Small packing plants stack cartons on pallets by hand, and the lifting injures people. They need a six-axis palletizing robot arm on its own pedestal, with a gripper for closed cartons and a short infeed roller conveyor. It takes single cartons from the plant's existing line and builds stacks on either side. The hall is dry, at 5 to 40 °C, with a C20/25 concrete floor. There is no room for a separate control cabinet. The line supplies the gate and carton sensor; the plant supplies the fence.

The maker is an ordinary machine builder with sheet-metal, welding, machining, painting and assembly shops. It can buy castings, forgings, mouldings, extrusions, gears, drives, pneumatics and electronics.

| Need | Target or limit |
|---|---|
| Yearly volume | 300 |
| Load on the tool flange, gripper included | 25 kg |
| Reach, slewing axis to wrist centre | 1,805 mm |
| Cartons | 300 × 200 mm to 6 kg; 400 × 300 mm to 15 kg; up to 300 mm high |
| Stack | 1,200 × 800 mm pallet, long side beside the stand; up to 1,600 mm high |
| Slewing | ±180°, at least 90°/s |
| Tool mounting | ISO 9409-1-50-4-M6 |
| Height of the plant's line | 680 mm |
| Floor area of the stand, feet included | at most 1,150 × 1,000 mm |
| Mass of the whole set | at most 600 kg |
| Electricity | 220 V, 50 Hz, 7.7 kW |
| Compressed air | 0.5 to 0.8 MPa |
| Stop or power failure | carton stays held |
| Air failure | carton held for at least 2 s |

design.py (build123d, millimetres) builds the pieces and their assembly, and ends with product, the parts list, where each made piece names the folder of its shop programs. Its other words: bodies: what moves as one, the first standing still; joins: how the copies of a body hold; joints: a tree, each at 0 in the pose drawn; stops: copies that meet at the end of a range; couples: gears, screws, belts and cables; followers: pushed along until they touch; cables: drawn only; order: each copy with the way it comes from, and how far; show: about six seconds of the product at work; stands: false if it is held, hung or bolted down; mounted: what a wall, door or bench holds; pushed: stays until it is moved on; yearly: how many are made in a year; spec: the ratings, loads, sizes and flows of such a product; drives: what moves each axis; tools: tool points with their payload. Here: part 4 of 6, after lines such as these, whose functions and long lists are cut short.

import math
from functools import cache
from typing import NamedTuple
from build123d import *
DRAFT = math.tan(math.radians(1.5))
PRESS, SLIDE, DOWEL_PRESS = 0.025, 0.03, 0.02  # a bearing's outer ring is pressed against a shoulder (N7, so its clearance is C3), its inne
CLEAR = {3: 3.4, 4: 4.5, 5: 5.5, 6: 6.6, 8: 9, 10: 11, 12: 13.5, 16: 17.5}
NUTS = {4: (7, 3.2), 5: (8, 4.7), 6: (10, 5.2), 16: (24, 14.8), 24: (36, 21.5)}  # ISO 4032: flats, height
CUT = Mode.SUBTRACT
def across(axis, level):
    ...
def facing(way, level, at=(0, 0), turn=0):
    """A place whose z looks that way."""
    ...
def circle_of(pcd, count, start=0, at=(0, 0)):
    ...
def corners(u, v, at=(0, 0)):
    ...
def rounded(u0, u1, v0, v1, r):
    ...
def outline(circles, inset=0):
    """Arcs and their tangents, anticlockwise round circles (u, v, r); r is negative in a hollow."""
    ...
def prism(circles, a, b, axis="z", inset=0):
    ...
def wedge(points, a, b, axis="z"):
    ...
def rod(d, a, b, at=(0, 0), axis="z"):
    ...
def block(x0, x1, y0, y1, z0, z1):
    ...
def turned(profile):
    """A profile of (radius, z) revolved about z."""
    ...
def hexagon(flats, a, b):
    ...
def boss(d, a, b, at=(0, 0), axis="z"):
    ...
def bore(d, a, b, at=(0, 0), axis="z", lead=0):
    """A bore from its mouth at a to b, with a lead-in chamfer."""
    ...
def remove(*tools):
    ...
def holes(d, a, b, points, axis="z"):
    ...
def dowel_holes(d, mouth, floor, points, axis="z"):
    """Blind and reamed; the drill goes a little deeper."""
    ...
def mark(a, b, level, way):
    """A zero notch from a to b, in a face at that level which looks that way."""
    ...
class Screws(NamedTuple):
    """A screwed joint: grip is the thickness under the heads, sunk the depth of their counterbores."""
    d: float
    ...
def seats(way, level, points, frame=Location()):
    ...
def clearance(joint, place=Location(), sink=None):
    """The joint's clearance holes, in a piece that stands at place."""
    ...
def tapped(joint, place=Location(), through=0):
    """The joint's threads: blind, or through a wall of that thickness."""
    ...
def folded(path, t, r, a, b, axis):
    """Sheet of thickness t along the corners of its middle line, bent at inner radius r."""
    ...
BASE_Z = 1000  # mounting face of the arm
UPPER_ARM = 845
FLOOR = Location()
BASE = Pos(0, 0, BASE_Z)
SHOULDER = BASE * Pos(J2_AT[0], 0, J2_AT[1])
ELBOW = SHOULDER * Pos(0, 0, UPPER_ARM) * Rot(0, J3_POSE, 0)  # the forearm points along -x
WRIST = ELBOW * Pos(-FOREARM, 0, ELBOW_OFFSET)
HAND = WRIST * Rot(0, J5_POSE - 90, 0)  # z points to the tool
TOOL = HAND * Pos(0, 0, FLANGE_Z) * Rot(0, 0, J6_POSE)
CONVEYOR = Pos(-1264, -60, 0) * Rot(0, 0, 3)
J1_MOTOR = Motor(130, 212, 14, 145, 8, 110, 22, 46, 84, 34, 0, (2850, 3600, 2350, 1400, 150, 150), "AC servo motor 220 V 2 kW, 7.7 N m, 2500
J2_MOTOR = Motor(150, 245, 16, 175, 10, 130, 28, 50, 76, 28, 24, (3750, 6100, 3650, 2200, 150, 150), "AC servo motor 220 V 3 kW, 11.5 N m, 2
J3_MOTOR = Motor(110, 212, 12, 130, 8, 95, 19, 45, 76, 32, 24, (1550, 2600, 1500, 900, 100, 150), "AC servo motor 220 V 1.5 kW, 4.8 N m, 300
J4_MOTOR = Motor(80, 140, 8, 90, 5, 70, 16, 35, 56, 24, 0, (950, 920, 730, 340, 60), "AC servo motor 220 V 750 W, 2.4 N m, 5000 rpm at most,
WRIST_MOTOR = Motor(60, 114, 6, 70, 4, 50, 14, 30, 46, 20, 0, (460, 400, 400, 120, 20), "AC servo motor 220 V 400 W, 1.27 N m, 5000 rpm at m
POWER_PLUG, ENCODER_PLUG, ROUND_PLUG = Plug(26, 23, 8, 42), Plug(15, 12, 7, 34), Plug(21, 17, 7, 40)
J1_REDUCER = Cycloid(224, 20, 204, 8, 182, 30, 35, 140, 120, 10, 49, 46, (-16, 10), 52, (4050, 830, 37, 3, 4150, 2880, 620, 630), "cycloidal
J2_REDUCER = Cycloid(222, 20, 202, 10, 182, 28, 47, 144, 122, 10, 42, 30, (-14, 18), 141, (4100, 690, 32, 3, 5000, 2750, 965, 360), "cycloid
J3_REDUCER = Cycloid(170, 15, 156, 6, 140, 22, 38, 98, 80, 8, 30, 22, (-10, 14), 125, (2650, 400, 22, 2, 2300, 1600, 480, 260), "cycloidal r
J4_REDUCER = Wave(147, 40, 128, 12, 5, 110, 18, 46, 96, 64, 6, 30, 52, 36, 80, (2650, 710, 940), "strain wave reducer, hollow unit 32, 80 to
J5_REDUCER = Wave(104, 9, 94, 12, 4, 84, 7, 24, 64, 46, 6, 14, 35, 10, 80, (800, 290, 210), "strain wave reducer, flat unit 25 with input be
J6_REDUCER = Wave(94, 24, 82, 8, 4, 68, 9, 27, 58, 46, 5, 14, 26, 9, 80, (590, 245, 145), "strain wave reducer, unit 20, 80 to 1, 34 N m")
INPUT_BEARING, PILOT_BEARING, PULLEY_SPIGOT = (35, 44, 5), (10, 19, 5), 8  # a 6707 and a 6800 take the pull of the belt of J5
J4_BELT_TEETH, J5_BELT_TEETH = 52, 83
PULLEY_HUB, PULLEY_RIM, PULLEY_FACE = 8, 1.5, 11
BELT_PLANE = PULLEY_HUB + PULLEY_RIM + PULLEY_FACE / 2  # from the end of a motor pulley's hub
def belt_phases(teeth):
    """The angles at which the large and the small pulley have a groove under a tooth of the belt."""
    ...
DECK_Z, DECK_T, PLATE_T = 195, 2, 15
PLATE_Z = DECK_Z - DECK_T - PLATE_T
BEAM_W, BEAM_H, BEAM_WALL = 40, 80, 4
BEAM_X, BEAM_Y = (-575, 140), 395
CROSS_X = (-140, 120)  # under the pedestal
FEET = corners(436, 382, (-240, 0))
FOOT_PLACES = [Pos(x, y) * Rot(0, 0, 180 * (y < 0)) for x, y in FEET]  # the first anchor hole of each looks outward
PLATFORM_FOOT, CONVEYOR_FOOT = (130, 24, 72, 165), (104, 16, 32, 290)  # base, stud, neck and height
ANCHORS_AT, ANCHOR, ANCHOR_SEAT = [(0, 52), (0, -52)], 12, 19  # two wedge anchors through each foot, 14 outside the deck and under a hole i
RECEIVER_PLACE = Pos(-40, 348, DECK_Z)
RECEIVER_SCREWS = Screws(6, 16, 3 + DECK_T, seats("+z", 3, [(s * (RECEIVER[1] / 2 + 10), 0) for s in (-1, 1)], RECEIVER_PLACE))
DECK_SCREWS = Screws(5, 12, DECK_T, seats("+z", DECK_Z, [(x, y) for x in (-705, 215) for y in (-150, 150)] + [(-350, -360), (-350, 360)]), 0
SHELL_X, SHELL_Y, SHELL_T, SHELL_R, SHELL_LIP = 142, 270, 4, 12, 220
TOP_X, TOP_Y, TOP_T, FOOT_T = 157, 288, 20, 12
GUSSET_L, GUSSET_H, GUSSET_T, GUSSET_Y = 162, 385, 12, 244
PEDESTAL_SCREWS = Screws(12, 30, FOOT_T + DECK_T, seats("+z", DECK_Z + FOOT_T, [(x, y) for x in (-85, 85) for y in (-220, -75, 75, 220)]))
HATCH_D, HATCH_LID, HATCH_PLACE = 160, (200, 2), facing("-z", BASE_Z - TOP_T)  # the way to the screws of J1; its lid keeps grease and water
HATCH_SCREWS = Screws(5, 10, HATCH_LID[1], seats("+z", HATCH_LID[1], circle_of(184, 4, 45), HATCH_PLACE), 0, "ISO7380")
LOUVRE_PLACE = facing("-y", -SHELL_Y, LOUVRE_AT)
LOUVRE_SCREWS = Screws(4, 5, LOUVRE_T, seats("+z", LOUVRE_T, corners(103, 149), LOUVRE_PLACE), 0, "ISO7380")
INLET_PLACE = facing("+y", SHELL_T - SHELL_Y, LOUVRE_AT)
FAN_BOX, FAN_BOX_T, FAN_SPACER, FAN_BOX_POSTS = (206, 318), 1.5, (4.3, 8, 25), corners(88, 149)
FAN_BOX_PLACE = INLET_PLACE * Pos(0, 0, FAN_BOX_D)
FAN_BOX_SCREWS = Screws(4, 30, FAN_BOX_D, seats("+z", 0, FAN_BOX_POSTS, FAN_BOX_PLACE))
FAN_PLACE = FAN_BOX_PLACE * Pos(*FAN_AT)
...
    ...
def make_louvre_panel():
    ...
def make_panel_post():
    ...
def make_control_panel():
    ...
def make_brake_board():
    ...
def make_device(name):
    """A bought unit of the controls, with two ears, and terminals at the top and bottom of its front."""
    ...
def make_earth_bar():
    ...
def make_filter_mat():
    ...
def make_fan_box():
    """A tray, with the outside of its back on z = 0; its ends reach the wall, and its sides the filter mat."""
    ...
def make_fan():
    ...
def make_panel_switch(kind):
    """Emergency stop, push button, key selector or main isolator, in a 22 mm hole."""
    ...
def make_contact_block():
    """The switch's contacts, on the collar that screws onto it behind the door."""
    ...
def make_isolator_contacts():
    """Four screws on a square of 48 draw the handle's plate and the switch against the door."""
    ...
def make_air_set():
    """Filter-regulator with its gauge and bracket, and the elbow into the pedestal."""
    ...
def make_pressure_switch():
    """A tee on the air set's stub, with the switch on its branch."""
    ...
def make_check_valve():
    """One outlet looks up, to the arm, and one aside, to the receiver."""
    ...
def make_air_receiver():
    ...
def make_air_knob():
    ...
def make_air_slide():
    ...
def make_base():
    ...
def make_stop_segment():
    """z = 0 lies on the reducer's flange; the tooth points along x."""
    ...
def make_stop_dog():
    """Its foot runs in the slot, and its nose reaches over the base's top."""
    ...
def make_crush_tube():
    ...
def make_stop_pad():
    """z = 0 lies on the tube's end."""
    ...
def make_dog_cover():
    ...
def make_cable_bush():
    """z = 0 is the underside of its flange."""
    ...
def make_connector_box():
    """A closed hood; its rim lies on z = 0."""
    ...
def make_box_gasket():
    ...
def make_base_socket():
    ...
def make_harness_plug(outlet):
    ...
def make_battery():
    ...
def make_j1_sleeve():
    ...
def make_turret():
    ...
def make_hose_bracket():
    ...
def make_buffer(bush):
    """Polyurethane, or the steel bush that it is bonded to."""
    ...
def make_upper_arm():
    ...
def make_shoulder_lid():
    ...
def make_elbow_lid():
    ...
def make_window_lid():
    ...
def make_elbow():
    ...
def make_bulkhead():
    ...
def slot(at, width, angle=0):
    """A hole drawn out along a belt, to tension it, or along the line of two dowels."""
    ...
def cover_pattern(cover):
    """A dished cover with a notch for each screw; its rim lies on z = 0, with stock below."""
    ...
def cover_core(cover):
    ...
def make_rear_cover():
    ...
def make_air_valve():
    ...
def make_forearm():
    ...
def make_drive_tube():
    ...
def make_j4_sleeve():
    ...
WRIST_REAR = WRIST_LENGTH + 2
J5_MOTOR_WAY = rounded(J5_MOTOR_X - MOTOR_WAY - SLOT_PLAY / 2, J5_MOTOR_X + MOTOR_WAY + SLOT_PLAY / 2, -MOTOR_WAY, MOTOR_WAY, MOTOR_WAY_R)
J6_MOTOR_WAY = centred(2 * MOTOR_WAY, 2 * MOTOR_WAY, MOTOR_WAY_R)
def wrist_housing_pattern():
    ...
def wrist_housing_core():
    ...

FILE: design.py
def make_wrist_housing():
    with BuildPart() as housing:
        add(wrist_housing_pattern())
        add(wrist_housing_core(), mode=CUT)
        remove(block(-80, 220, FORK_Y, 80, -80, 80), block(-80, 220, -80, -FORK_Y, -80, 80), block(WRIST_REAR, 220, -80, 80, -80, 80))
        add([prism(POCKET, s * POCKET_Y, s * FORK_Y, "y") for s in (-1, 1)], mode=CUT)
        remove(prism(J5_MOTOR_WAY, POCKET_Y - MOTOR_WAY_DEPTH, FORK_Y, "y"))
        bore(J5_REDUCER.pilot, POCKET_Y, FORK_GAP, (0, 0), "y", 0.5)
        bore(TRUNNION_PILOT, -POCKET_Y, -FORK_GAP, (0, 0), "y", 0.5)
        bore(J4_REDUCER.out_d + 0.04, WRIST_REAR, WRIST_LENGTH, (0, 0), "x", 0.5)
        bore(SLEEVE_BEARING[0], WRIST_LENGTH, WRIST_LENGTH - 16, (0, 0), "x", 0.3)
        add(facing("+x", HEAD_RELIEF[1]) * make_ring(HEAD_RELIEF[0], 200, 10), mode=CUT)
        mark(*WRIST_MARK, HEAD_RELIEF[1], "+x")
        mark(*FORK_MARK, -FORK_R, "-x")
        clearance(J4_OUTPUT_SCREWS, sink=J4_OUTPUT_SINK)
        for joint in (J5_CASE_SCREWS, TRUNNION_SCREWS, PLUG_PLATE_SCREWS):
            tapped(joint, through=POCKET_Y - FORK_GAP)
        tapped(CROTCH_SCREWS)
        tapped(MOTOR_PLATE_SCREWS)
        tapped(SIDE_COVER_SCREWS)
    return housing.part


def make_side_cover():
    with BuildPart() as cover:
        add(cover_pattern(SIDE_COVER))
        add(cover_core(SIDE_COVER), mode=CUT)
        split(bisect_by=Plane.XY)
        bore(COVER_RELIEF[0], 0, COVER_RELIEF[1])
        clearance(SIDE_COVER_SCREWS._replace(seats=SIDE_COVER_SCREWS.seats[:4]), SIDE_COVER_PLACES[0])
    return cover.part


def make_crotch_lid():
    with BuildPart() as lid:
        plate(centred(*CROTCH_LID[:2], 8), CROTCH_LID[2])
        clearance(CROTCH_SCREWS, CROTCH_PLACE)
    return lid.part


def make_motor_plate():
    with BuildPart() as part:
        plate(MOTOR_PLATE, MOTOR_PLATE_T)
        bore(WRIST_MOTOR.pilot, 0, MOTOR_PLATE_T, lead=0.5)
        tapped(J5_MOTOR_SCREWS, J5_MOTOR_PLACE, MOTOR_PLATE_T)
        add([prism(slot(tuple((J5_MOTOR_PLACE.inverse() * seat).position)[:2], CLEAR[4]), 0, MOTOR_PLATE_T) for seat in MOTOR_PLATE_SCREWS.seats], mode=CUT)
    return part.part


def make_plug_plate():
    with BuildPart() as part:
        plate(PLUG_PLATE, PLUG_PLATE_T)
        clearance(PLUG_PLATE_SCREWS, PLUG_PLATE_PLACE)
        tapped(LATCH_SCREWS, PLUG_PLATE_PLACE, PLUG_PLATE_T)
    return part.part


JOURNAL_Z, TRUNNION_R = POCKET_Y - BODY_Y, (J5_BEARING[0] - SLIDE) / 2
FLOAT = 1  # the reducer places the wrist body along the axis; this bearing's inner ring slides to its own place on the journal, clear of the shoulder
TRUNNION_PROFILE = [(21, -TRUNNION_FLANGE[1]), (TRUNNION_FLANGE[0] / 2, -TRUNNION_FLANGE[1]), (TRUNNION_FLANGE[0] / 2, 0), (TRUNNION_PILOT / 2 - 0.02, 0), (TRUNNION_PILOT / 2 - 0.02, 7.5),
                    (TRUNNION_PILOT / 2 - 0.5, 8), (27, 8), (27, JOURNAL_Z - FLOAT), (TRUNNION_R, JOURNAL_Z - FLOAT), (TRUNNION_R, JOURNAL_Z + 6.5), (TRUNNION_R - 0.5, JOURNAL_Z + 7),
                    (20, JOURNAL_Z + 7), (20, 1 - TRUNNION_FLANGE[1])]


def make_trunnion():
    with BuildPart() as trunnion:
        add(turned(TRUNNION_PROFILE))
        clearance(TRUNNION_SCREWS, TRUNNION_PLACE)
    return trunnion.part


def wrist_body_pattern():
    """The mould parts at x = 0."""
    side = rounded(-BODY_Y - 4, BODY_Y + 5.5, -70, NOSE_Z + 4.5, 3)
    with BuildPart() as pattern:
        add(rod(2 * BODY_R, -60, 60, (0, 0), "y"))
        add(turned([(0, 0), (NOSE_R + 2, 0), (NOSE_R, 45), (NOSE_R, NOSE_Z + 6), (0, NOSE_Z + 6)]))
        add(Solid.make_loft([across("x", x) * outline(side, DRAFT * abs(x)) for x in (-60, 0, 60)], ruled=True), mode=Mode.INTERSECT)
    return pattern.part


def wrist_body_core():
    with BuildPart() as core:
        add(prism(centred(2 * BODY_ROOM, 2 * BODY_ROOM, 12), -17, NOSE_Z + 6))
        add(turned([(0, -37), (22, -37), (25, -34), (27, -17), (0, -17)]))
        boss(J5_BEARING[1] - 6, -BODY_Y - 7, 0, (0, 0), "y")
        boss(2 * BODY_ROOM - 5, -BODY_ROOM, BODY_ROOM, (0, 0), "y")
    return core.part


def make_wrist_body():
    with BuildPart() as body:
        add(wrist_body_pattern())
        add(wrist_body_core(), mode=CUT)
        remove(block(-70, 70, BODY_Y + 2, 70, -70, 100), block(-70, 70, -70, -BODY_Y, -70, 100), block(-70, 70, -70, 70, NOSE_Z, 100))
        remove(prism(J6_MOTOR_WAY, NOSE_Z - MOTOR_WAY_DEPTH, NOSE_Z))
        bore(J5_REDUCER.out_d + 0.04, BODY_Y + 2, BODY_Y, (0, 0), "y", 0.5)
        bore(J5_BEARING[1] - PRESS, -BODY_Y, J5_BEARING[2] - BODY_Y, (0, 0), "y", 0.5)
        clearance(J5_OUTPUT_SCREWS, sink=J5_OUTPUT_SINK)
        tapped(ADAPTER_SCREWS)
        dowel_holes(SMALL_DOWEL[0] - DOWEL_PRESS, NOSE_Z, NOSE_Z - DOWEL_DEPTHS[0], ADAPTER_DOWELS)
        mark(*BODY_MARK, BODY_Y + 2, "+y")
    return body.part


ADAPTER_PROFILE = [(WRIST_MOTOR.pilot / 2 + 0.5, 0), (NOSE_R - 0.5, 0), (NOSE_R, 0.5), (NOSE_R, ADAPTER_T - 0.5), (NOSE_R - 0.5, ADAPTER_T), (J6_REDUCER.pilot / 2 + 0.5, ADAPTER_T),
                   (J6_REDUCER.pilot / 2, ADAPTER_T - 0.5), (J6_REDUCER.pilot / 2, ADAPTER_T - J6_REDUCER.back - 0.5), (WRIST_MOTOR.pilot / 2, ADAPTER_T - J6_REDUCER.back - 0.5), (WRIST_MOTOR.pilot / 2, 0.5)]


def make_j6_adapter():
    with BuildPart() as adapter:
        add(turned(ADAPTER_PROFILE))
        clearance(ADAPTER_SCREWS, ADAPTER_PLACE)
        tapped(J6_MOTOR_SCREWS, ADAPTER_PLACE)
        tapped(J6_CASE_SCREWS, ADAPTER_PLACE)
        dowel_holes(SMALL_DOWEL[0], 0, DOWEL_DEPTHS[1], ADAPTER_DOWELS[:1])
        add(prism(slot(ADAPTER_DOWELS[1], DOWEL_SLOT), 0, DOWEL_DEPTHS[1]), mode=CUT)
        mark(*ADAPTER_MARK, ADAPTER_T, "+z")
    return adapter.part


TOOL_FLANGE_PROFILE = [(0, -TOOL_FLANGE_T - 3), (6.5, -TOOL_FLANGE_T - 3), (6.98, -TOOL_FLANGE_T - 2.5), (6.98, -TOOL_FLANGE_T), (TOOL_FLANGE_D / 2, -TOOL_FLANGE_T), (TOOL_FLANGE_D / 2, -0.5),
                       (TOOL_FLANGE_D / 2 - 0.5, 0), (ISO_RECESS[0] / 2 + 0.5, 0), (ISO_RECESS[0] / 2, -0.5), (ISO_RECESS[0] / 2, -ISO_RECESS[1]), (0, -ISO_RECESS[1])]  # its spigot closes the reducer


def make_tool_flange():
    with BuildPart() as flange:
        add(turned(TOOL_FLANGE_PROFILE))
        clearance(J6_OUTPUT_SCREWS)
        tapped(BRIDGE_SCREWS, through=TOOL_FLANGE_T)
        bore(6, 0, -TOOL_FLANGE_T, ISO_DOWEL)
        mark(*FLANGE_MARK, 0, "+z")
    return flange.part


# ================================================================ gripper: z points away from the flange

BRIDGE_HOLES = circle_of(78, 8)


def make_bridge():
    with BuildPart() as bridge:
        plate(centred(*BRIDGE, 6), BRIDGE_T)
        boss(BRIDGE_SPIGOT[0], -BRIDGE_SPIGOT[1], 0)
        bore(BRIDGE_BORE, -BRIDGE_SPIGOT[1], BRIDGE_T)
        holes(9, 0, BRIDGE_T, BRIDGE_HOLES)
        bore(6 - DOWEL_PRESS, 0, BRIDGE_T, ISO_DOWEL)
        clearance(BRIDGE_SCREWS)
        clearance(CROSS_BAR_SCREWS)
    return bridge.part


CROSS_BAR_PLACES = [Pos(0, s * CROSS_BAR_Y, BRIDGE_T) for s in (-1, 1)]


def make_cross_bar():
    length, width, height = CROSS_BAR
    with BuildPart() as bar:
        with BuildSketch():
            Rectangle(length, width)
        extrude(amount=height)
        tapped(CROSS_BAR_SCREWS, CROSS_BAR_PLACES[0], height)
        clearance(BAR_SCREWS._replace(grip=height - BAR_SCREWS.sunk), CROSS_BAR_PLACES[0])
    return bar.part


def vacuum_bar_section():
    """Three chambers, two slots for nuts, four screw ports and a rib for the ejector's screws, in x and z."""
    with BuildSketch() as section:
        with Locations((0, BAR_H / 2)):
            RectangleRounded(BAR_W, BAR_H, 2)
            RectangleRounded(BAR_W - 2 * BAR_WALL, BAR_H - 2 * BAR_WALL, 1, mode=CUT)
        with Locations([(x, BAR_H / 2) for x in PORT_X[1:3]]):
            Rectangle(2.5, BAR_H - BAR_WALL)
        with Locations((0, EJECTOR_RIB[1] / 2)):
            Rectangle(*EJECTOR_RIB)
        with Locations([(s * SLOT_X, 7.5) for s in (-1, 1)]):
            Rectangle(20, 13)
        with Locations([(s * SLOT_X, 17) for s in (-1, 1)]):
            Rectangle(3, 8)
        with Locations([(x, PORT_Z) for x in PORT_X]):
            Circle(4.5)
            Circle(1.65, mode=CUT)
        with Locations([(s * BAR_W / 2, BAR_GROOVE[2]) for s in (-1, 1)]):
            Rectangle(2 * BAR_GROOVE[0], BAR_GROOVE[1], mode=CUT)
        with Locations([(s * SLOT_X, SLOT_LIP + 4) for s in (-1, 1)]):
            Rectangle(14, 8, mode=CUT)
        with Locations([(s * SLOT_X, SLOT_LIP / 2) for s in (-1, 1)]):
            Rectangle(8, SLOT_LIP, mode=CUT)
    return section.sketch


METER_HOLES = [(x + s * METER_X, y) for x, y in FOAM_SLOTS for s in (-1, 1)]


def make_vacuum_bar():
    with BuildPart() as bar:
        extrude(Plane.XZ * vacuum_bar_section(), BAR_L / 2, both=True)
        holes(METER_D, BAR_H - BAR_WALL + ORIFICE_L, BAR_H, METER_HOLES)
        holes(ORIFICE_D, BAR_H - BAR_WALL - 0.01, BAR_H, METER_HOLES)
        bore(EJECTOR_PORT, 0, EJECTOR_RIB[1] + 0.01, (0, EJECTOR_Y))
        holes(SWITCH_THREAD, 0, EJECTOR_RIB[1] + 0.01, [(0, SWITCH_Y), (0, BLOW_Y)])
        tapped(EJECTOR_SCREWS, BAR_PLACES[0])
        for s in (-1, 1):
            holes(4, s * BAR_L / 2, s * (BAR_L / 2 - CAP_THREAD), [(x, PORT_Z) for x in PORT_X], "y")
    return bar.part


CAP_POCKET_Y = -13


def make_end_cap():
    """Its pocket joins the bar's three chambers."""
    with BuildPart() as cap:
        plate(centred(BAR_W, BAR_H, 2), CAP_T)
        add(Pos(0, CAP_POCKET_Y) * prism(centred(*CAP_POCKET[:2], 4), 0, CAP_POCKET[2]), mode=CUT)
        clearance(CAP_SCREWS._replace(seats=CAP_SCREWS.seats[:4]), CAP_PLACES[0])
    return cap.part


def make_foam_pad():
    with BuildPart() as pad:
        with BuildSketch():
            RectangleRounded(BAR_W, BAR_L + 2 * CAP_T, 2)
            with Locations(FOAM_SLOTS):
                SlotOverall(*FOAM_SLOT, mode=CUT)
        extrude(amount=FOAM_T)
    return pad.part


def make_slot_nut():
    with BuildPart() as nut:
        add(block(-6.7, 6.7, -10, 10, -6, 0))
        bore(6, 0, -6)
    return nut.part


def make_ejector():
    with BuildPart() as ejector:
        add([block(-14, 14, -52, 52, 0, 4), prism(rounded(-14, 14, 4, 28, 3), -39, 39, "y")])
        boss(20, 0, 60, (10, 16), "x")  # silencer
        boss(13, 28, 40, (0, -25))  # air inlet
        bore(EJECTOR_PORT, 0, 18)
        holes(CLEAR[4], 0, 4, [(0, -46), (0, 46)])
    return ejector.part

def make_vacuum_switch():
    with BuildPart() as switch:
        boss(SWITCH_THREAD, -5, 0)
        add(hexagon(13, 0, 6))
        add(turned([(0, 6), (7, 6), (7, SWITCH_H - 8), (4, SWITCH_H - 5), (4, SWITCH_H), (0, SWITCH_H)]))
        bore(2, -5, 4)
    return switch.part


def make_blow_off_fitting():
    with BuildPart() as fitting:
        boss(SWITCH_THREAD, -5, 0)
        add(hexagon(11, 0, 8))
        boss(10.5, 8, BLOW_H)
        bore(2.5, -5, 6)
    return fitting.part


# ================================================================ conveyor

def make_channel():
    t, web = CHANNEL_T, CHANNEL_Y + CHANNEL_T / 2
    with BuildPart() as channel:
        add(folded([(RAIL_EDGE, CHANNEL_Z + t / 2), (web, CHANNEL_Z + t / 2), (web, RAIL_TOP - t / 2), (RAIL_EDGE, RAIL_TOP - t / 2)], t, t, -CHANNEL_L / 2, CHANNEL_L / 2, "x"))
        holes(CLEAR[8], CHANNEL_Y, CHANNEL_Y + t, [(x, AXLE_Z) for x in RAIL_HOLES], "y")
        holes(5.5, CHANNEL_Y, CHANNEL_Y + t, [(x, z) for x in RAIL_HOLES for z in WEB_HOLES], "y")
        holes(CLEAR[GUARD_SCREWS.d], RAIL_TOP - t, RAIL_TOP, [(x, RAIL_MIDDLE) for x in GUARD_SCREW_X])
        holes(CLEAR[6], CHANNEL_Z, CHANNEL_Z + t, [(x, RAIL_MIDDLE) for x in FLANGE_HOLES])
        clearance(BRACKET_SCREWS)
    return channel.part


def make_guard():
    """Its inner edge stands up as a side guide, which ends short of the end cover."""
    t, lip, inner, end = GUARD_T, RAIL_EDGE + 2.5, CHANNEL_Y + 5, GUIDE_L / 2
    beyond = [(end, RAIL_TOP - 1), (GUARD_L, RAIL_TOP - 1), (GUARD_L, GUIDE_TOP + 1), (end - GUIDE_CORNER - 1, GUIDE_TOP + 1), (end, GUIDE_TOP - GUIDE_CORNER)]
    with BuildPart() as guard:
        add(folded([(inner, GUIDE_TOP), (inner, RAIL_TOP + t / 2), (lip + t / 2, RAIL_TOP + t / 2), (lip + t / 2, RAIL_TOP + t - GUARD_H)], t, t, -GUARD_L / 2, GUARD_L / 2, "x"))
        remove(*[wedge([(s * x, z) for x, z in beyond], CHANNEL_Y, CHANNEL_Y + 8.5, "y") for s in (-1, 1)])
        holes(9, lip, lip + t, GUARD_HOLES, "y")
        holes(CLEAR[5], RAIL_TOP, RAIL_TOP + t, [(x, RAIL_MIDDLE) for x in GUARD_SCREW_X])
    return guard.part


def make_end_cover():
    """Its inner edge stands up as the end stop."""
    t, top, end, stop, side = GUARD_T, RAIL_TOP + 1.5 * GUARD_T, GUARD_L / 2 + 3.5, GUARD_SCREW_X[-1] - 12, RAIL_EDGE + 4
    corner = [(side + 1, GUIDE_TOP - GUIDE_CORNER - 1), (side + 1, GUIDE_TOP + 1), (side - GUIDE_CORNER - 1, GUIDE_TOP + 1)]
    with BuildPart() as cover:
        add(folded([(stop, GUIDE_TOP), (stop, top), (end, top), (end, RAIL_TOP + t - GUARD_H)], t, t, -side, side, "y"))
        remove(*[wedge([(s * y, z) for y, z in corner], stop - 5, stop + 5, "x") for s in (-1, 1)])
        clearance(END_SCREWS)
    return cover.part


def make_leg():
    with BuildPart() as leg:
        add(box_tube(*LEG, LEG_WALL, LEG_Z[1] - LEG_Z[0]))
        holes(CLEAR[LEG_SCREWS.d], LEG[1] / 2 - LEG_WALL, LEG[1] / 2, [(x, z - LEG_Z[0]) for x, z in BRACKET_HOLES], "y")
        holes(CLEAR[BRACE_SCREWS.d], -LEG[0] / 2, LEG[0] / 2, [(0, BRACE_Z + z - LEG_Z[0]) for z in BRACE_BOLTS], "x")  # both walls, so that one leg serves both sides
    return leg.part


def make_backing_plate():
    with BuildPart() as part:
        plate(centred(*BACKING, 4), BACKING_T)
        tapped(LEG_SCREWS, LEG_PLACES[0] * BACKING_PLACE, BACKING_T)
    return part.part


def make_brace_strip():
    with BuildPart() as part:
        plate(centred(*BRACE_STRIP, 4), BACKING_T)
        tapped(BRACE_SCREWS, BRACE_STRIP_PLACES[0], BACKING_T)
    return part.part


def make_brace():
    t, flange, h = BRACE_T, BRACE[0], (BRACE[1] - BRACE_T) / 2
    with BuildPart() as brace:
        add(folded([(flange, -h), (t / 2, -h), (t / 2, h), (flange, h)], t, t, 3 - RAIL_EDGE, RAIL_EDGE - 3, "y"))
        holes(CLEAR[BRACE_SCREWS.d], 0, t, corners(LEG_Y, BRACE_BOLTS[1]), "x")
    return brace.part


def make_nut_plate():
    with BuildPart() as part:
        plate(centred(*LEG, 2 * LEG_WALL), NUT_PLATE_T)
        bore(16, 0, NUT_PLATE_T)
        bore(LOCK_SCREWS.d, -LEG[1] / 2, 0, (0, NUT_PLATE_T / 2), "y")
    return part.part


def make_leg_bracket():
    t, y, w = BRACKET_T, LEG[1] / 2, BRACKET_W / 2
    with BuildPart() as bracket:
        add(folded([(y + t / 2, BRACKET_EYE - BRACKET_R), (y + t / 2, CHANNEL_Z - t / 2), (CHANNEL_Y - LEG_Y, CHANNEL_Z - t / 2)], t, t, -w, w, "x"))
        add(prism([(0, BRACKET_EYE, BRACKET_R - 0.5), (w - 8, CHANNEL_Z - 24, 8), (w - 8, 600, 8), (8 - w, 600, 8), (8 - w, CHANNEL_Z - 24, 8)], -50, 50, "y"), mode=Mode.INTERSECT)
        holes(CLEAR[6], y, y + t, BRACKET_HOLES, "y")
        clearance(BRACKET_SCREWS, LEG_PLACES[0])
    return bracket.part


ROLLER_L = 2 * CHANNEL_Y - 10


def make_roller_tube():
    """The tube with its two bearing ends."""
    with BuildPart() as tube:
        boss(ROLLER_D, -ROLLER_L / 2, ROLLER_L / 2)
        chamfer(tube.edges().filter_by(GeomType.CIRCLE), 1.5)
        bore(ROLLER_D - 3, 16 - ROLLER_L / 2, ROLLER_L / 2 - 16)
        for s in (-1, 1):
            bore(ROLLER_D - 6, s * ROLLER_L / 2, s * (ROLLER_L / 2 - 2))
        bore(14.1, -ROLLER_L / 2, ROLLER_L / 2)
    return tube.part


def make_roller_axle():
    with BuildPart() as axle:
        boss(14, -CHANNEL_Y, CHANNEL_Y)
        for s in (-1, 1):
            boss(42, s * (ROLLER_L / 2 - 1.9), s * (ROLLER_L / 2 + 1))  # bearing shield
            bore(8, s * CHANNEL_Y, s * (CHANNEL_Y - 18))
    return axle.part


# ================================================================ where the drives sit

J1_ROTOR_TURN = Rot(0, 0, 90 - J1_MOTOR_ANGLE - 180 / PINION_TEETH)  # a gap of the pinion faces the wheel
J4_ROTOR_TURN = Rot(0, 0, J4_BELT_ANGLE + belt_phases(J4_BELT_TEETH)[1])
J5_ROTOR_TURN = Rot(0, 0, belt_phases(J5_BELT_TEETH)[1])
J5_HOUSING_TURN = Rot(0, 0, -90)  # its sockets look up
M1, M2, M3, M4, M5, M6 = BASE * J1_MOTOR_PLACE, BASE * J2_MOTOR_PLACE, ELBOW * J3_MOTOR_PLACE, ELBOW * J4_MOTOR_PLACE, WRIST * J5_MOTOR_PLACE, HAND * J6_MOTOR_PLACE
R1, R2, R3, R4, R5, R6 = BASE * J1_PLACE, BASE * J2_PLACE, ELBOW * J3_PLACE, ELBOW * J4_PLACE, WRIST * J5_PLACE, HAND * J6_PLACE
R3_OUT = SHOULDER * facing("+y", J3_SEAT, (0, UPPER_ARM))
R5_OUT, R6_OUT = HAND * J5_PLACE, TOOL * J6_OUTPUT_PLACE
J4_MOTOR_PULLEY = M4 * J4_ROTOR_TURN * Pos(0, 0, J4_BELT_X - ELBOW_REAR - BELT_PLANE)
J5_MOTOR_PULLEY = M5 * J5_ROTOR_TURN * Pos(0, 0, J5_BELT_Y - POCKET_Y - BELT_PLANE)
PULLEY_SET_SEATS = [*[ELBOW * J4_PULLEY_PLACE * seat for seat in PULLEY_SET_SCREWS],
                    *[place * facing("+y", m.shaft / 2 + 5, (0, PULLEY_HUB - 3)) for place, m in ((J4_MOTOR_PULLEY, J4_MOTOR), (J5_MOTOR_PULLEY, WRIST_MOTOR))]]
J2_REACH, J3_REACH = J2_SEAT - J2_MOTOR_Y, J3_SEAT - J3_MOTOR_Y
J2_END_SCREWS = Screws(8, 35, 20, seats("+z", J2_REACH - J2_REDUCER.back - 2, [(0, 0)]))
J3_END_SCREWS = Screws(6, 40, 25, seats("+z", J3_REACH - J3_REDUCER.back - 2, [(0, 0)]))
CONVEYOR_FEET = [CONVEYOR * place for place in LEG_PLACES]
STUD_LUGS = [seat * facing("-z", -wall, turn=90) for seat, wall in zip(EARTH_STUDS.seats, STUD_WALLS)]
ROLLERS = [CONVEYOR * facing("+y", 0, (x, AXLE_Z)) for x in ROLLER_X]
MOTOR_MOUTHS = [[place * mouth for mouth in motor_mouths(m)] for place, m in ((M1, J1_MOTOR), (M2, J2_MOTOR), (M3, J3_MOTOR))]
LATCHES = [WRIST * place for place in LATCH_PLACES]
ELBOW_SOCKETS = [ELBOW * REAR_COVER_PLACE * Pos(*at, REAR_COVER.height) for at in REAR_SOCKETS]
ROUND_SOCKETS = [facing("+x", FRAME_X, at) for at in CELL_SOCKETS.values()]
BUFFERS = [BASE * facing("+y", BUFFER_Y, J2_STOP_AT), ELBOW * facing("+y", BUFFER_Y, J3_STOP_AT)]
NIPPLES = [BASE * BASE_PORT, BASE * TURRET_PORTS[0], ELBOW * ELBOW_PORTS[1]]  # J1 to J3
GREASE_PLUGS = [BASE * TURRET_PORTS[1], SHOULDER * ARM_PORT, ELBOW * ELBOW_PORTS[0]]
HOSE_MOUTH = BASE * HOSE_PLACE * Pos(HOSE_OUT, 0, HOSE_BRACKET_T)

GLANDS = {  # thread, bore, and each place with the thickness of its wall
    "Power gland": (32, 24, [(facing("+x", FRAME_X, WALL_GLANDS[0]), SHELL_T)]),
    "Wall gland": (25, 16, [(facing("+x", FRAME_X, at), SHELL_T) for at in WALL_GLANDS[1:]]),
    "Air gland": (16, 10, [(facing("+x", FRAME_X, WALL_AIR_GLAND), SHELL_T), (BASE * BOX_PLACE * Pos(*AIR_GLAND_AT), BOX_T), (RECEIVER_GLAND, SHELL_T)]),
    "Hose gland": (HOSE_THREAD, HOSE_D, [*[(SHOULDER * LID_PLACES[name] * Pos(0, 0, LID_T), LID_T) for name in ARM_LIDS], (HOSE_MOUTH, HOSE_BRACKET_T)]),
}
SCREWS = {  # the joint, the frame that it is laid out in, and its body
    "Deck screw": (DECK_SCREWS, FLOOR, "frame"), "Pedestal screw": (PEDESTAL_SCREWS, FLOOR, "frame"), "Louvre screw": (LOUVRE_SCREWS, FLOOR, "frame"),
    "Fan screw": (FAN_SCREWS, FLOOR, "frame"), "Air set screw": (AIR_SCREWS, FLOOR, "frame"), "Door screw": (DOOR_SCREWS, FLOOR, "frame"),
    "Panel screw": (PANEL_SCREWS, FLOOR, "frame"), "Device screw": (DEVICE_SCREWS, FLOOR, "frame"), "Board screw": (BOARD_SCREWS, FLOOR, "frame"),
    "Earth screw": (EARTH_SCREWS, FLOOR, "frame"), "Earth stud screw": (EARTH_STUDS, FLOOR, "frame"), "Base screw": (BASE_SCREWS, BASE, "frame"), "Box screw": (BOX_SCREWS, BASE, "frame"),
    "Socket screw": (SOCKET_SCREWS, BASE, "frame"), "Battery screw": (BATTERY_SCREWS, BASE, "frame"), "J1 carrier screw": (J1_CARRIER_SCREWS, BASE, "frame"),
    "J1 case screw": (J1_CASE_SCREWS, BASE, "turret"), "J1 motor screw": (J1_MOTOR_SCREWS, BASE, "turret"), "Wheel screw": (WHEEL_SCREWS, BASE, "J1 wheel"),
    "Pinion screw": (PINION_SCREWS, BASE, "J1 rotor"), "Hose bracket screw": (HOSE_SCREWS, BASE, "turret"), "J2 case screw": (J2_CASE_SCREWS, BASE, "turret"),
    "J2 motor screw": (J2_MOTOR_SCREWS, BASE, "turret"), "J2 gear screw": (J2_END_SCREWS, M2, "J2 rotor"), "J2 carrier screw": (J2_CARRIER_SCREWS, SHOULDER, "upper arm"),
    "J3 carrier screw": (J3_CARRIER_SCREWS, SHOULDER, "upper arm"), "Lid screw": (LID_SCREWS, SHOULDER, "upper arm"), "J3 case screw": (J3_CASE_SCREWS, ELBOW, "forearm"),
    "J3 motor screw": (J3_MOTOR_SCREWS, ELBOW, "forearm"), "J3 gear screw": (J3_END_SCREWS, M3, "J3 rotor"), "Valve screw": (VALVE_SCREWS, ELBOW, "forearm"),
    "Forearm screw": (FOREARM_SCREWS, ELBOW, "forearm"), "J4 case screw": (J4_CASE_SCREWS, ELBOW, "forearm"), "J4 motor screw": (J4_MOTOR_SCREWS, ELBOW, "forearm"),
    "Bulkhead screw": (BULKHEAD_SCREWS, ELBOW, "forearm"), "Rear cover screw": (REAR_COVER_SCREWS, ELBOW, "forearm"), "J4 output screw": (J4_OUTPUT_SCREWS, WRIST, "wrist"),
    "Crotch screw": (CROTCH_SCREWS, WRIST, "wrist"), "J5 case screw": (J5_CASE_SCREWS, WRIST, "wrist"), "J5 motor screw": (J5_MOTOR_SCREWS, WRIST, "wrist"),
    "Motor plate screw": (MOTOR_PLATE_SCREWS, WRIST, "wrist"), "J5 pulley screw": (J5_PULLEY_SCREWS, WRIST, "J5 pulley"), "Trunnion screw": (TRUNNION_SCREWS, WRIST, "wrist"),
    "Side cover screw": (SIDE_COVER_SCREWS, WRIST, "wrist"), "J5 output screw": (J5_OUTPUT_SCREWS, HAND, "wrist body"), "Adapter screw": (ADAPTER_SCREWS, HAND, "wrist body"),
    "J6 motor screw": (J6_MOTOR_SCREWS, HAND, "wrist body"), "J6 case screw": (J6_CASE_SCREWS, HAND, "wrist body"), "J6 output screw": (J6_OUTPUT_SCREWS, TOOL, "gripper"),
    "Bridge screw": (BRIDGE_SCREWS, TOOL, "gripper"), "Cross bar screw": (CROSS_BAR_SCREWS, TOOL, "gripper"), "Bar screw": (BAR_SCREWS, TOOL, "gripper"),
    "Cap screw": (CAP_SCREWS, TOOL, "gripper"), "Ejector screw": (EJECTOR_SCREWS, TOOL, "gripper"), "Axle screw": (AXLE_SCREWS, CONVEYOR, "frame"),
    "Guard screw": (GUARD_SCREWS, CONVEYOR, "frame"), "End cover screw": (END_SCREWS, CONVEYOR, "frame"), "Leg screw": (LEG_SCREWS, CONVEYOR, "frame"),
    "Bracket screw": (BRACKET_SCREWS, CONVEYOR, "frame"), "J2 stop screw": (J2_STOP_SCREWS, BASE, "turret"), "J3 stop screw": (J3_STOP_SCREWS, ELBOW, "forearm"),
    "Loom clip screw": (LOOM_CLIP_SCREWS, ELBOW, "forearm"), "Hatch screw": (HATCH_SCREWS, FLOOR, "frame"), "Dog cover screw": (DOG_COVER_SCREWS, BASE, "frame"),
    "Segment screw": (SEGMENT_SCREWS, BASE, "turret"), "Blanking screw": (BLANK_SCREWS, BASE, "turret"), "J6 gear screw": (J6_END_SCREWS, M6 * Pos(0, 0, ADAPTER_T), "J6 rotor"),
    "Brace screw": (BRACE_SCREWS, CONVEYOR, "frame"), "Lock screw": (LOCK_SCREWS, CONVEYOR, "frame"), "Receiver screw": (RECEIVER_SCREWS, FLOOR, "frame"),
    "Fan box screw": (FAN_BOX_SCREWS, FLOOR, "frame"), "Resistor screw": (RESISTOR_SCREWS, FLOOR, "frame"), "Isolator screw": (ISOLATOR_SCREWS, FLOOR, "frame"),
    "Door clip screw": (DOOR_CLIP_SCREWS, FLOOR, "frame"), "Wall clip screw": (WALL_CLIP_SCREWS, FLOOR, "frame"), "Harness clamp screw": (HARNESS_CLAMP_SCREWS, BASE, "frame"),
    "Motor clip screw": (MOTOR_CLIP_SCREWS, BASE, "turret"), "Cheek screw": (CHEEK_SCREWS, BASE, "turret"), "Plug plate screw": (PLUG_PLATE_SCREWS, WRIST, "wrist"),
    "Wrist socket screw": (LATCH_SCREWS, WRIST, "wrist"),
}


def at_each(places, piece):
    return [place * piece for place in places]


def screws(name):
    joint, frame, body = SCREWS[name]
    return at_each([frame * seat for seat in joint.seats], make_screw(joint.standard, joint.d, joint.length))


def nuts(name):
    joint, frame, body = SCREWS[name]
    return at_each([frame * seat * facing("-z", -joint.grip) for seat in joint.seats], make_nut(joint.d))


def glands(name):
    thread, cable, places = GLANDS[name]
    return at_each([place for place, wall in places], make_gland(thread, cable))


def lock_nuts(name):
    thread, cable, places = GLANDS[name]
    return at_each([place * Pos(0, 0, -wall - LOCK_NUT_H) for place, wall in places], make_lock_nut(thread))


def devices(name):
    return at_each([PANEL_PLACE * Pos(*at, PANEL_T) for at in DEVICES[name][3]], make_device(name))


if __name__ == "__main__":
    assembly = Compound(children=[
        Pos(0, 0, PLATE_Z) * make_platform_plate(),  # Platform plate-1
        Pos(0, 0, PLATE_Z) * make_front_beam(),  # Front beam-1
        Pos(0, 0, PLATE_Z) * make_back_beam(),  # Back beam-1

        *at_each([facing("+y", BEAM_W / 2 - BEAM_Y, (x, PLATE_Z - BEAM_H / 2)) for x in CROSS_X], make_cross_tube()),  # Cross tube
        facing("+y", -BEAM_W / 2 - BEAM_Y, (BEAM_X[0] - BEAM_W / 2, PLATE_Z - BEAM_H / 2)) * make_end_tube(),  # End tube-1
        *at_each([Pos(*at, PLATE_Z - BEAM_H) for at in FEET], make_foot_boss()),  # Foot boss
        *at_each(FOOT_PLACES, make_foot(*PLATFORM_FOOT, ANCHORS_AT)),  # Platform foot
        *at_each(FOOT_PLACES, make_foot_stud(*PLATFORM_FOOT)),  # Platform foot stud
        *at_each(FOOT_PLACES, make_foot_pad(PLATFORM_FOOT[0], ANCHORS_AT)),  # Platform foot pad
        *at_each([Pos(*at, PLATE_Z - BEAM_H - NUTS[24][1]) for at in FEET], make_nut(24)),  # Platform foot nut
        *at_each([place * Pos(*at, ANCHOR_SEAT) for at in ANCHORS_AT for place in FOOT_PLACES], make_anchor()),  # Floor anchor
        Pos(0, 0, DECK_Z - DECK_T) * make_deck(),  # Deck-1
        Pos(0, 0, DECK_Z) * make_pedestal_shell(),  # Pedestal shell-1
        Pos(0, 0, DECK_Z) * make_pedestal_foot(),  # Pedestal foot-1
        Pos(0, 0, BASE_Z - TOP_T) * make_pedestal_top(),  # Pedestal top-1
        HATCH_PLACE * make_hatch_lid(),  # Hatch lid-1
        *at_each([facing("-y", s * GUSSET_Y + GUSSET_T / 2, (-SHELL_X, DECK_Z)) for s in (-1, 1)], make_gusset()),  # Gusset
        FRAME_PLACE * make_door_frame(),  # Door frame-1
        DOOR_PLACE * make_door(),  # Door-1
        *at_each(HINGES, make_hinge_half(False)),  # Hinge pin
        *at_each(HINGES, make_hinge_half(True)),  # Hinge socket
        LOUVRE_PLACE * make_louvre_panel(),  # Louvre panel-1
        FAN_PLACE * make_fan(),  # Fan-1
        INLET_PLACE * make_filter_mat(),  # Filter mat-1
        FAN_BOX_PLACE * make_fan_box(),  # Fan box-1
        *at_each([INLET_PLACE * Pos(*at) for at in FAN_BOX_POSTS], make_ring(*FAN_SPACER)),  # Fan box spacer
        AIR_PLACE * make_air_set(),  # Air set-1
        AIR_PLACE * make_air_knob(),  # Air set knob-1
        AIR_PLACE * make_air_slide(),  # Air set slide-1
        PRESSURE_PLACE * make_pressure_switch(),  # Pressure switch-1
        CHECK_PLACE * make_check_valve(),  # Check valve-1
        RECEIVER_PLACE * make_air_receiver(),  # Air receiver-1
        *at_each([PANEL_PLACE * Pos(*at, -POST_L) for at in POSTS], make_panel_post()),  # Panel post
        PANEL_PLACE * make_control_panel(),  # Control panel-1
        *devices("Supply module"),  # Supply module
        *devices("Large drive"),  # Large drive
        *devices("Small drive"),  # Small drive
        RESISTOR_PLACE * make_device("Braking resistor"),  # Braking resistor-1
        *devices("Motion controller"),  # Motion controller
        *devices("Power supply"),  # Power supply
        *devices("Breaker"),  # Breaker
        *devices("Control breaker"),  # Control breaker
        *devices("Mains filter"),  # Mains filter
        *devices("Contactor"),  # Contactor
        *devices("Safety relay"),  # Safety relay
        BOARD_PLACE * make_brake_board(),  # Brake board-1
        *at_each([BOARD_PLACE * Pos(*at, -SPACER_L) for at in BOARD_HOLES], make_ring(3.2, 6, SPACER_L)),  # Board spacer
        EARTH_PLACE * make_earth_bar(),  # Earth bar-1
        *at_each(STUD_LUGS, make_earth_lug()),  # Earth lug
        *at_each([place * Pos(0, 0, 1) for place in STUD_LUGS], make_nut(EARTH_STUDS.d)),  # Earth nut
        DOOR_PLACE * Pos(*STOP_AT, DOOR_T) * make_panel_switch("stop"),  # Emergency stop-1
        DOOR_PLACE * Pos(*ISOLATOR_AT, DOOR_T) * make_panel_switch("isolator"),  # Isolator-1
        DOOR_PLACE * Pos(*STOP_AT) * make_contact_block(),  # Stop contacts-1
        DOOR_PLACE * Pos(*ISOLATOR_AT) * make_isolator_contacts(),  # Isolator contacts-1
        DOOR_PLACE * Pos(*RELEASE_AT, DOOR_T) * make_panel_switch("button"),  # Release button-1
        DOOR_PLACE * Pos(*RELEASE_AT) * make_contact_block(),  # Release contacts-1
        DOOR_PLACE * Pos(*SELECTOR_AT, DOOR_T) * make_panel_switch("key"),  # Brake selector-1
        DOOR_PLACE * Pos(*SELECTOR_AT) * make_contact_block(),  # Selector contacts-1
        *at_each([*DOOR_CLIPS, BASE * MOTOR_CLIP], make_p_clip(CLIP_D)),  # Cable clip
        *glands("Power gland"),  # Power gland
        *lock_nuts("Power gland"),  # Power gland nut
        *glands("Wall gland"),  # Wall gland
        *lock_nuts("Wall gland"),  # Wall gland nut
        *glands("Air gland"),  # Air gland
        *lock_nuts("Air gland"),  # Air gland nut
        *at_each([BASE * Pos(*at, -12) for at in BASE_DOWELS], make_dowel(8, 24)),  # Base dowel
        BASE * make_base(),  # Base-1
        *at_each([BASE * seat for seat in STANDOFFS.seats], make_standoff()),  # Standoff
        BASE * BOX_RIM_PLACE * make_connector_box(),  # Connector box-1
        BASE * BOX_PLACE * Pos(0, 0, -BOX_D) * make_box_gasket(),  # Box gasket-1
        BASE * HARNESS_CLAMP * make_p_clip(HARNESS_D),  # Harness clamp-1
        BASE * BOX_PLACE * Pos(*PLUGS[0]) * make_base_socket(),  # Base socket-1
        BASE * BOX_PLACE * Pos(*PLUGS[1]) * make_base_socket(),  # Signal socket-1
        BASE * BOX_PLACE * Pos(*PLUGS[0]) * make_harness_plug(34),  # Harness plug-1
        BASE * BOX_PLACE * Pos(*PLUGS[1]) * make_harness_plug(26),  # Signal plug-1
        BASE * BOX_PLACE * Pos(*BATTERY_AT) * make_battery(),  # Encoder battery-1
        BASE * make_j1_sleeve(),  # J1 sleeve-1
        *at_each([BASE * facing("-z", SLEEVE_Z[0]), BASE * Pos(0, 0, SLEEVE_Z[1])], make_cable_bush()),  # Cable bush
        *at_each([BASE * place for place in CRUSH_PLACES], make_crush_tube()),  # Crush tube
        *at_each([BASE * place * Pos(0, 0, CRUSH_TUBE[2]) for place in CRUSH_PLACES], make_stop_pad()),  # Stop pad
        BASE * DOG_PLACE * make_stop_dog(),  # Stop dog-1
        BASE * Pos(0, 0, TUNNEL_TOP) * make_dog_cover(),  # Dog cover-1
        BASE * SEGMENT_PLACE * make_stop_segment(),  # Stop segment-1
        R1 * make_cycloid_case(J1_REDUCER),  # J1 reducer case-1
        R1 * make_cycloid_bearings(J1_REDUCER),  # J1 reducer bearings-1
        R1 * make_cycloid_lip_seal(J1_REDUCER),  # J1 reducer lip seal-1
        R1 * make_cycloid_o_ring(J1_REDUCER),  # J1 reducer O-ring-1
        R1 * make_cycloid_carrier(J1_REDUCER),  # J1 reducer carrier-1
        R1 * make_cycloid_discs(J1_REDUCER),  # J1 reducer discs-1
        R1 * make_cycloid_cranks(J1_REDUCER),  # J1 reducer cranks-1
        BASE * WHEEL_PLACE * make_centre_gear(),  # J1 reducer input gear-1
        R1 * Pos(0, 0, -J1_REDUCER.back) * make_unit_bearing(J1_BEARING),  # J1 reducer gear bearing-1
        BASE * WHEEL_PLACE * make_j1_wheel(),  # J1 wheel-1
        BASE * Pos(0, 0, GEAR_ROOM) * make_bearing_ring(J1_BEARING, False),  # J1 bearing inner ring-1
        BASE * Pos(0, 0, GEAR_ROOM) * make_bearing_ring(J1_BEARING, True),  # J1 bearing outer ring-1
        BASE * facing("-z", TABLE_Z[1] - 1) * make_lip_seal(*J1_SEAL),  # J1 sleeve seal-1
        BASE * make_turret(),  # Turret-1
        M1 * make_motor_housing(J1_MOTOR),  # J1 motor housing-1
        M1 * make_motor_stator(J1_MOTOR),  # J1 motor stator-1
        M1 * J1_ROTOR_TURN * make_motor_rotor(J1_MOTOR),  # J1 motor rotor-1
        M1 * make_motor_brake(J1_MOTOR),  # J1 motor brake-1
        M1 * make_motor_encoder(J1_MOTOR),  # J1 motor encoder-1
        M1 * make_motor_fittings(J1_MOTOR),  # J1 motor fittings-1
        BASE * PINION_PLACE * J1_ROTOR_TURN * make_j1_pinion(),  # J1 pinion-1
        BASE * PINION_PLACE * Pos(0, 0, PINION_T) * make_ring(6.6, 30, WASHER_T),  # Pinion washer-1
        BASE * HOSE_PLACE * make_hose_bracket(),  # Hose bracket-1
        *at_each(BUFFERS, make_buffer(False)),  # Buffer
        *at_each(BUFFERS, make_buffer(True)),  # Buffer bush
        *at_each(NIPPLES, make_port_fitting("nipple")),  # Grease nipple
        *at_each(GREASE_PLUGS, make_port_fitting("plug")),  # Grease plug
        M2 * make_motor_housing(J2_MOTOR),  # J2 motor housing-1
        M2 * make_motor_stator(J2_MOTOR),  # J2 motor stator-1
        M2 * make_motor_rotor(J2_MOTOR),  # J2 motor rotor-1
        M2 * make_motor_brake(J2_MOTOR),  # J2 motor brake-1
        M2 * make_motor_encoder(J2_MOTOR),  # J2 motor encoder-1
        M2 * make_motor_fittings(J2_MOTOR),  # J2 motor fittings-1
        M2 * make_input_gear(J2_REDUCER, J2_MOTOR, J2_REACH),  # J2 reducer input gear-1
        R2 * make_cycloid_case(J2_REDUCER),  # J2 reducer case-1
        R2 * make_cycloid_bearings(J2_REDUCER),  # J2 reducer bearings-1
        R2 * make_cycloid_lip_seal(J2_REDUCER),  # J2 reducer lip seal-1
        R2 * make_cycloid_o_ring(J2_REDUCER),  # J2 reducer O-ring-1
        R2 * make_cycloid_carrier(J2_REDUCER),  # J2 reducer carrier-1
        R2 * make_cycloid_discs(J2_REDUCER),  # J2 reducer discs-1
        R2 * make_cycloid_cranks(J2_REDUCER),  # J2 reducer cranks-1
        SHOULDER * make_upper_arm(),  # Upper arm-1
        SHOULDER * facing("+y", OUTPUT_Y - ARM_DOWELS[0][1] / 2, ARM_DOWELS[0][2]) * make_diamond_pin(*ARM_DOWELS[0][:2]),  # J2 dowel-1
        SHOULDER * facing("+y", OUTPUT_Y - ARM_DOWELS[1][1] / 2, ARM_DOWELS[1][2]) * make_diamond_pin(*ARM_DOWELS[1][:2]),  # J3 dowel-1
        SHOULDER * LID_PLACES["Shoulder lid"] * make_shoulder_lid(),  # Shoulder lid-1
        SHOULDER * LID_PLACES["Elbow lid"] * make_elbow_lid(),  # Elbow lid-1
        SHOULDER * LID_PLACES["Window lid"] * make_window_lid(),  # Window lid-1
        *glands("Hose gland"),  # Hose gland
        *lock_nuts("Hose gland"),  # Hose gland nut
        SHOULDER * BREATHER_PLACE * make_port_fitting("breather"),  # Breather-1
        R3 * make_cycloid_case(J3_REDUCER),  # J3 reducer case-1
        R3 * make_cycloid_bearings(J3_REDUCER),  # J3 reducer bearings-1
        R3 * make_cycloid_lip_seal(J3_REDUCER),  # J3 reducer lip seal-1
        R3 * make_cycloid_o_ring(J3_REDUCER),  # J3 reducer O-ring-1
        R3_OUT * make_cycloid_carrier(J3_REDUCER),  # J3 reducer carrier-1
        R3_OUT * make_cycloid_discs(J3_REDUCER),  # J3 reducer discs-1
        R3_OUT * make_cycloid_cranks(J3_REDUCER),  # J3 reducer cranks-1
        M3 * make_input_gear(J3_REDUCER, J3_MOTOR, J3_REACH),  # J3 reducer input gear-1
        M3 * make_motor_housing(J3_MOTOR),  # J3 motor housing-1
        M3 * make_motor_stator(J3_MOTOR),  # J3 motor stator-1
        M3 * make_motor_rotor(J3_MOTOR),  # J3 motor rotor-1
        M3 * make_motor_brake(J3_MOTOR),  # J3 motor brake-1
        M3 * make_motor_encoder(J3_MOTOR),  # J3 motor encoder-1
        M3 * make_motor_fittings(J3_MOTOR),  # J3 motor fittings-1
        ELBOW * make_elbow(),  # Elbow-1
        ELBOW * LOOM_CLIP * make_p_clip(HOSE_D),  # Loom clip-1
        ELBOW * VALVE_PLACE * make_air_valve(),  # Air valve-1
        ELBOW * FOREARM_PLACE * make_forearm(),  # Forearm-1
        ELBOW * BULKHEAD_PLACE * make_bulkhead(),  # Bulkhead-1
        *at_each([ELBOW * BULKHEAD_PLACE * Pos(*at, -SMALL_DOWEL[1] / 2) for at in BULKHEAD_DOWELS], make_dowel(*SMALL_DOWEL)),  # Bulkhead dowel
        ELBOW * REAR_COVER_PLACE * make_rear_cover(),  # Rear cover-1
        *at_each(ROUND_SOCKETS, make_round_socket()),  # Round socket
        *at_each(ROUND_SOCKETS, make_lock_nut(20)),  # Round socket nut
        *at_each(ELBOW_SOCKETS[:3], make_elbow_socket()),  # Elbow power socket
        ELBOW_SOCKETS[3] * make_elbow_socket(),  # Elbow signal socket-1
        *at_each([place * Pos(0, 0, -COVER_WALL - LOCK_NUT_H) for place in ELBOW_SOCKETS], make_lock_nut(REAR_THREAD)),  # Elbow socket nut
        *at_each([place * ELBOW_MOUTH for place in ELBOW_SOCKETS[:3]], make_round_plug(ROUND_PLUG)),  # Round plug
        ELBOW_SOCKETS[3] * ELBOW_MOUTH * make_round_plug(ROUND_PLUG),  # Round signal plug-1
        *at_each([power for power, encoder in MOTOR_MOUTHS], make_round_plug(POWER_PLUG)),  # Power plug
        *at_each([encoder for power, encoder in MOTOR_MOUTHS], make_round_plug(ENCODER_PLUG)),  # Encoder plug
        M4 * make_motor_housing(J4_MOTOR),  # J4 motor housing-1
        M4 * make_motor_stator(J4_MOTOR),  # J4 motor stator-1
        M4 * J4_ROTOR_TURN * make_motor_rotor(J4_MOTOR),  # J4 motor rotor-1
        M4 * make_motor_brake(J4_MOTOR),  # J4 motor brake-1
        M4 * make_motor_encoder(J4_MOTOR),  # J4 motor encoder-1
        J4_MOTOR_PULLEY * make_motor_pulley(J4_MOTOR),  # J4 motor pulley-1
        ELBOW * facing("+x", J4_BELT_X, J4_AXIS, J4_BELT_ANGLE) * make_belt(J4_BELT_TEETH),  # J4 belt-1
        ELBOW * J4_PULLEY_PLACE * make_j4_pulley(),  # J4 pulley-1
        ELBOW * facing("+x", DRIVE_TUBE_X[0], J4_AXIS) * make_drive_tube(),  # Drive tube-1
        ELBOW * J4_BEARING_PLACE * make_bearing_ring(J4_BEARING, False),  # J4 bearing inner ring-1
        ELBOW * J4_BEARING_PLACE * make_bearing_ring(J4_BEARING, True),  # J4 bearing outer ring-1
        *at_each([ELBOW * seat for seat in TUBE_SET_SCREWS], make_set_screw(5, 8)),  # Tube set screw
        *at_each(PULLEY_SET_SEATS, make_set_screw(4, 5)),  # Pulley set screw
        R4 * make_wave_housing(J4_REDUCER),  # J4 reducer housing-1
        R4 * make_wave_output(J4_REDUCER),  # J4 reducer output-1
        R4 * make_wave_generator(J4_REDUCER),  # J4 reducer wave generator-1
        ELBOW * facing("+x", J4_SLEEVE_X[0], J4_AXIS) * make_j4_sleeve(),  # J4 sleeve-1
        ELBOW * SLEEVE_BEARING_PLACE * make_bearing_ring(SLEEVE_BEARING, False),  # Sleeve bearing inner ring-1
        ELBOW * SLEEVE_BEARING_PLACE * make_bearing_ring(SLEEVE_BEARING, True),  # Sleeve bearing outer ring-1
        WRIST * make_wrist_housing(),  # Wrist housing-1
        WRIST * CROTCH_PLACE * make_crotch_lid(),  # Crotch lid-1
        *at_each([WRIST * place for place in SIDE_COVER_PLACES], make_side_cover()),  # Side cover
        M5 * make_motor_plate(),  # Motor plate-1
        *at_each([M5 * J5_HOUSING_TURN, M6], make_motor_housing(WRIST_MOTOR)),  # Wrist motor housing
        *at_each([M5, M6], make_motor_stator(WRIST_MOTOR)),  # Wrist motor stator
        *at_each([M5 * J5_ROTOR_TURN, M6], make_motor_rotor(WRIST_MOTOR)),  # Wrist motor rotor
        *at_each([M5, M6], make_motor_brake(WRIST_MOTOR)),  # Wrist motor brake
        *at_each([M5, M6], make_motor_encoder(WRIST_MOTOR)),  # Wrist motor encoder
        WRIST * PLUG_PLATE_PLACE * make_plug_plate(),  # Plug plate-1
        *at_each([WRIST * PLUG_PLATE_PLACE * Pos(*at, -PLUG_SPACER[2]) for at in PLUG_PLATE_HOLES], make_ring(*PLUG_SPACER)),  # Plug plate spacer
        *at_each(LATCHES[1::2], make_latch_socket(2)),  # Wrist power socket
        *at_each(LATCHES[::2], make_latch_socket(3)),  # Wrist encoder socket
        *at_each(LATCHES[::2], make_latch_plug(3)),  # Wrist encoder plug
        LATCHES[3] * make_latch_plug(2),  # J5 motor plug-1
        LATCHES[1] * make_latch_plug(2),  # J6 motor plug-1
        J5_MOTOR_PULLEY * make_motor_pulley(WRIST_MOTOR),  # J5 motor pulley-1
        WRIST * facing("+y", J5_BELT_Y) * make_belt(J5_BELT_TEETH),  # J5 belt-1
        WRIST * J5_PULLEY_PLACE * make_j5_pulley(),  # J5 pulley-1
        R5 * make_wave_housing(J5_REDUCER),  # J5 reducer housing-1
        R5_OUT * make_wave_output(J5_REDUCER),  # J5 reducer output-1
        R5 * make_wave_generator(J5_REDUCER),  # J5 reducer wave generator-1
        R5 * Pos(0, 0, 1 - J5_REDUCER.in_length) * make_unit_bearing(INPUT_BEARING),  # J5 reducer input bearing-1
        R5_OUT * Pos(0, 0, J5_REDUCER.out_z - 12) * make_unit_bearing(PILOT_BEARING),  # J5 reducer pilot bearing-1
        WRIST * TRUNNION_PLACE * make_trunnion(),  # Trunnion-1
        WRIST * facing("+y", -BODY_Y) * make_bearing_ring(J5_BEARING, False),  # J5 bearing inner ring-1
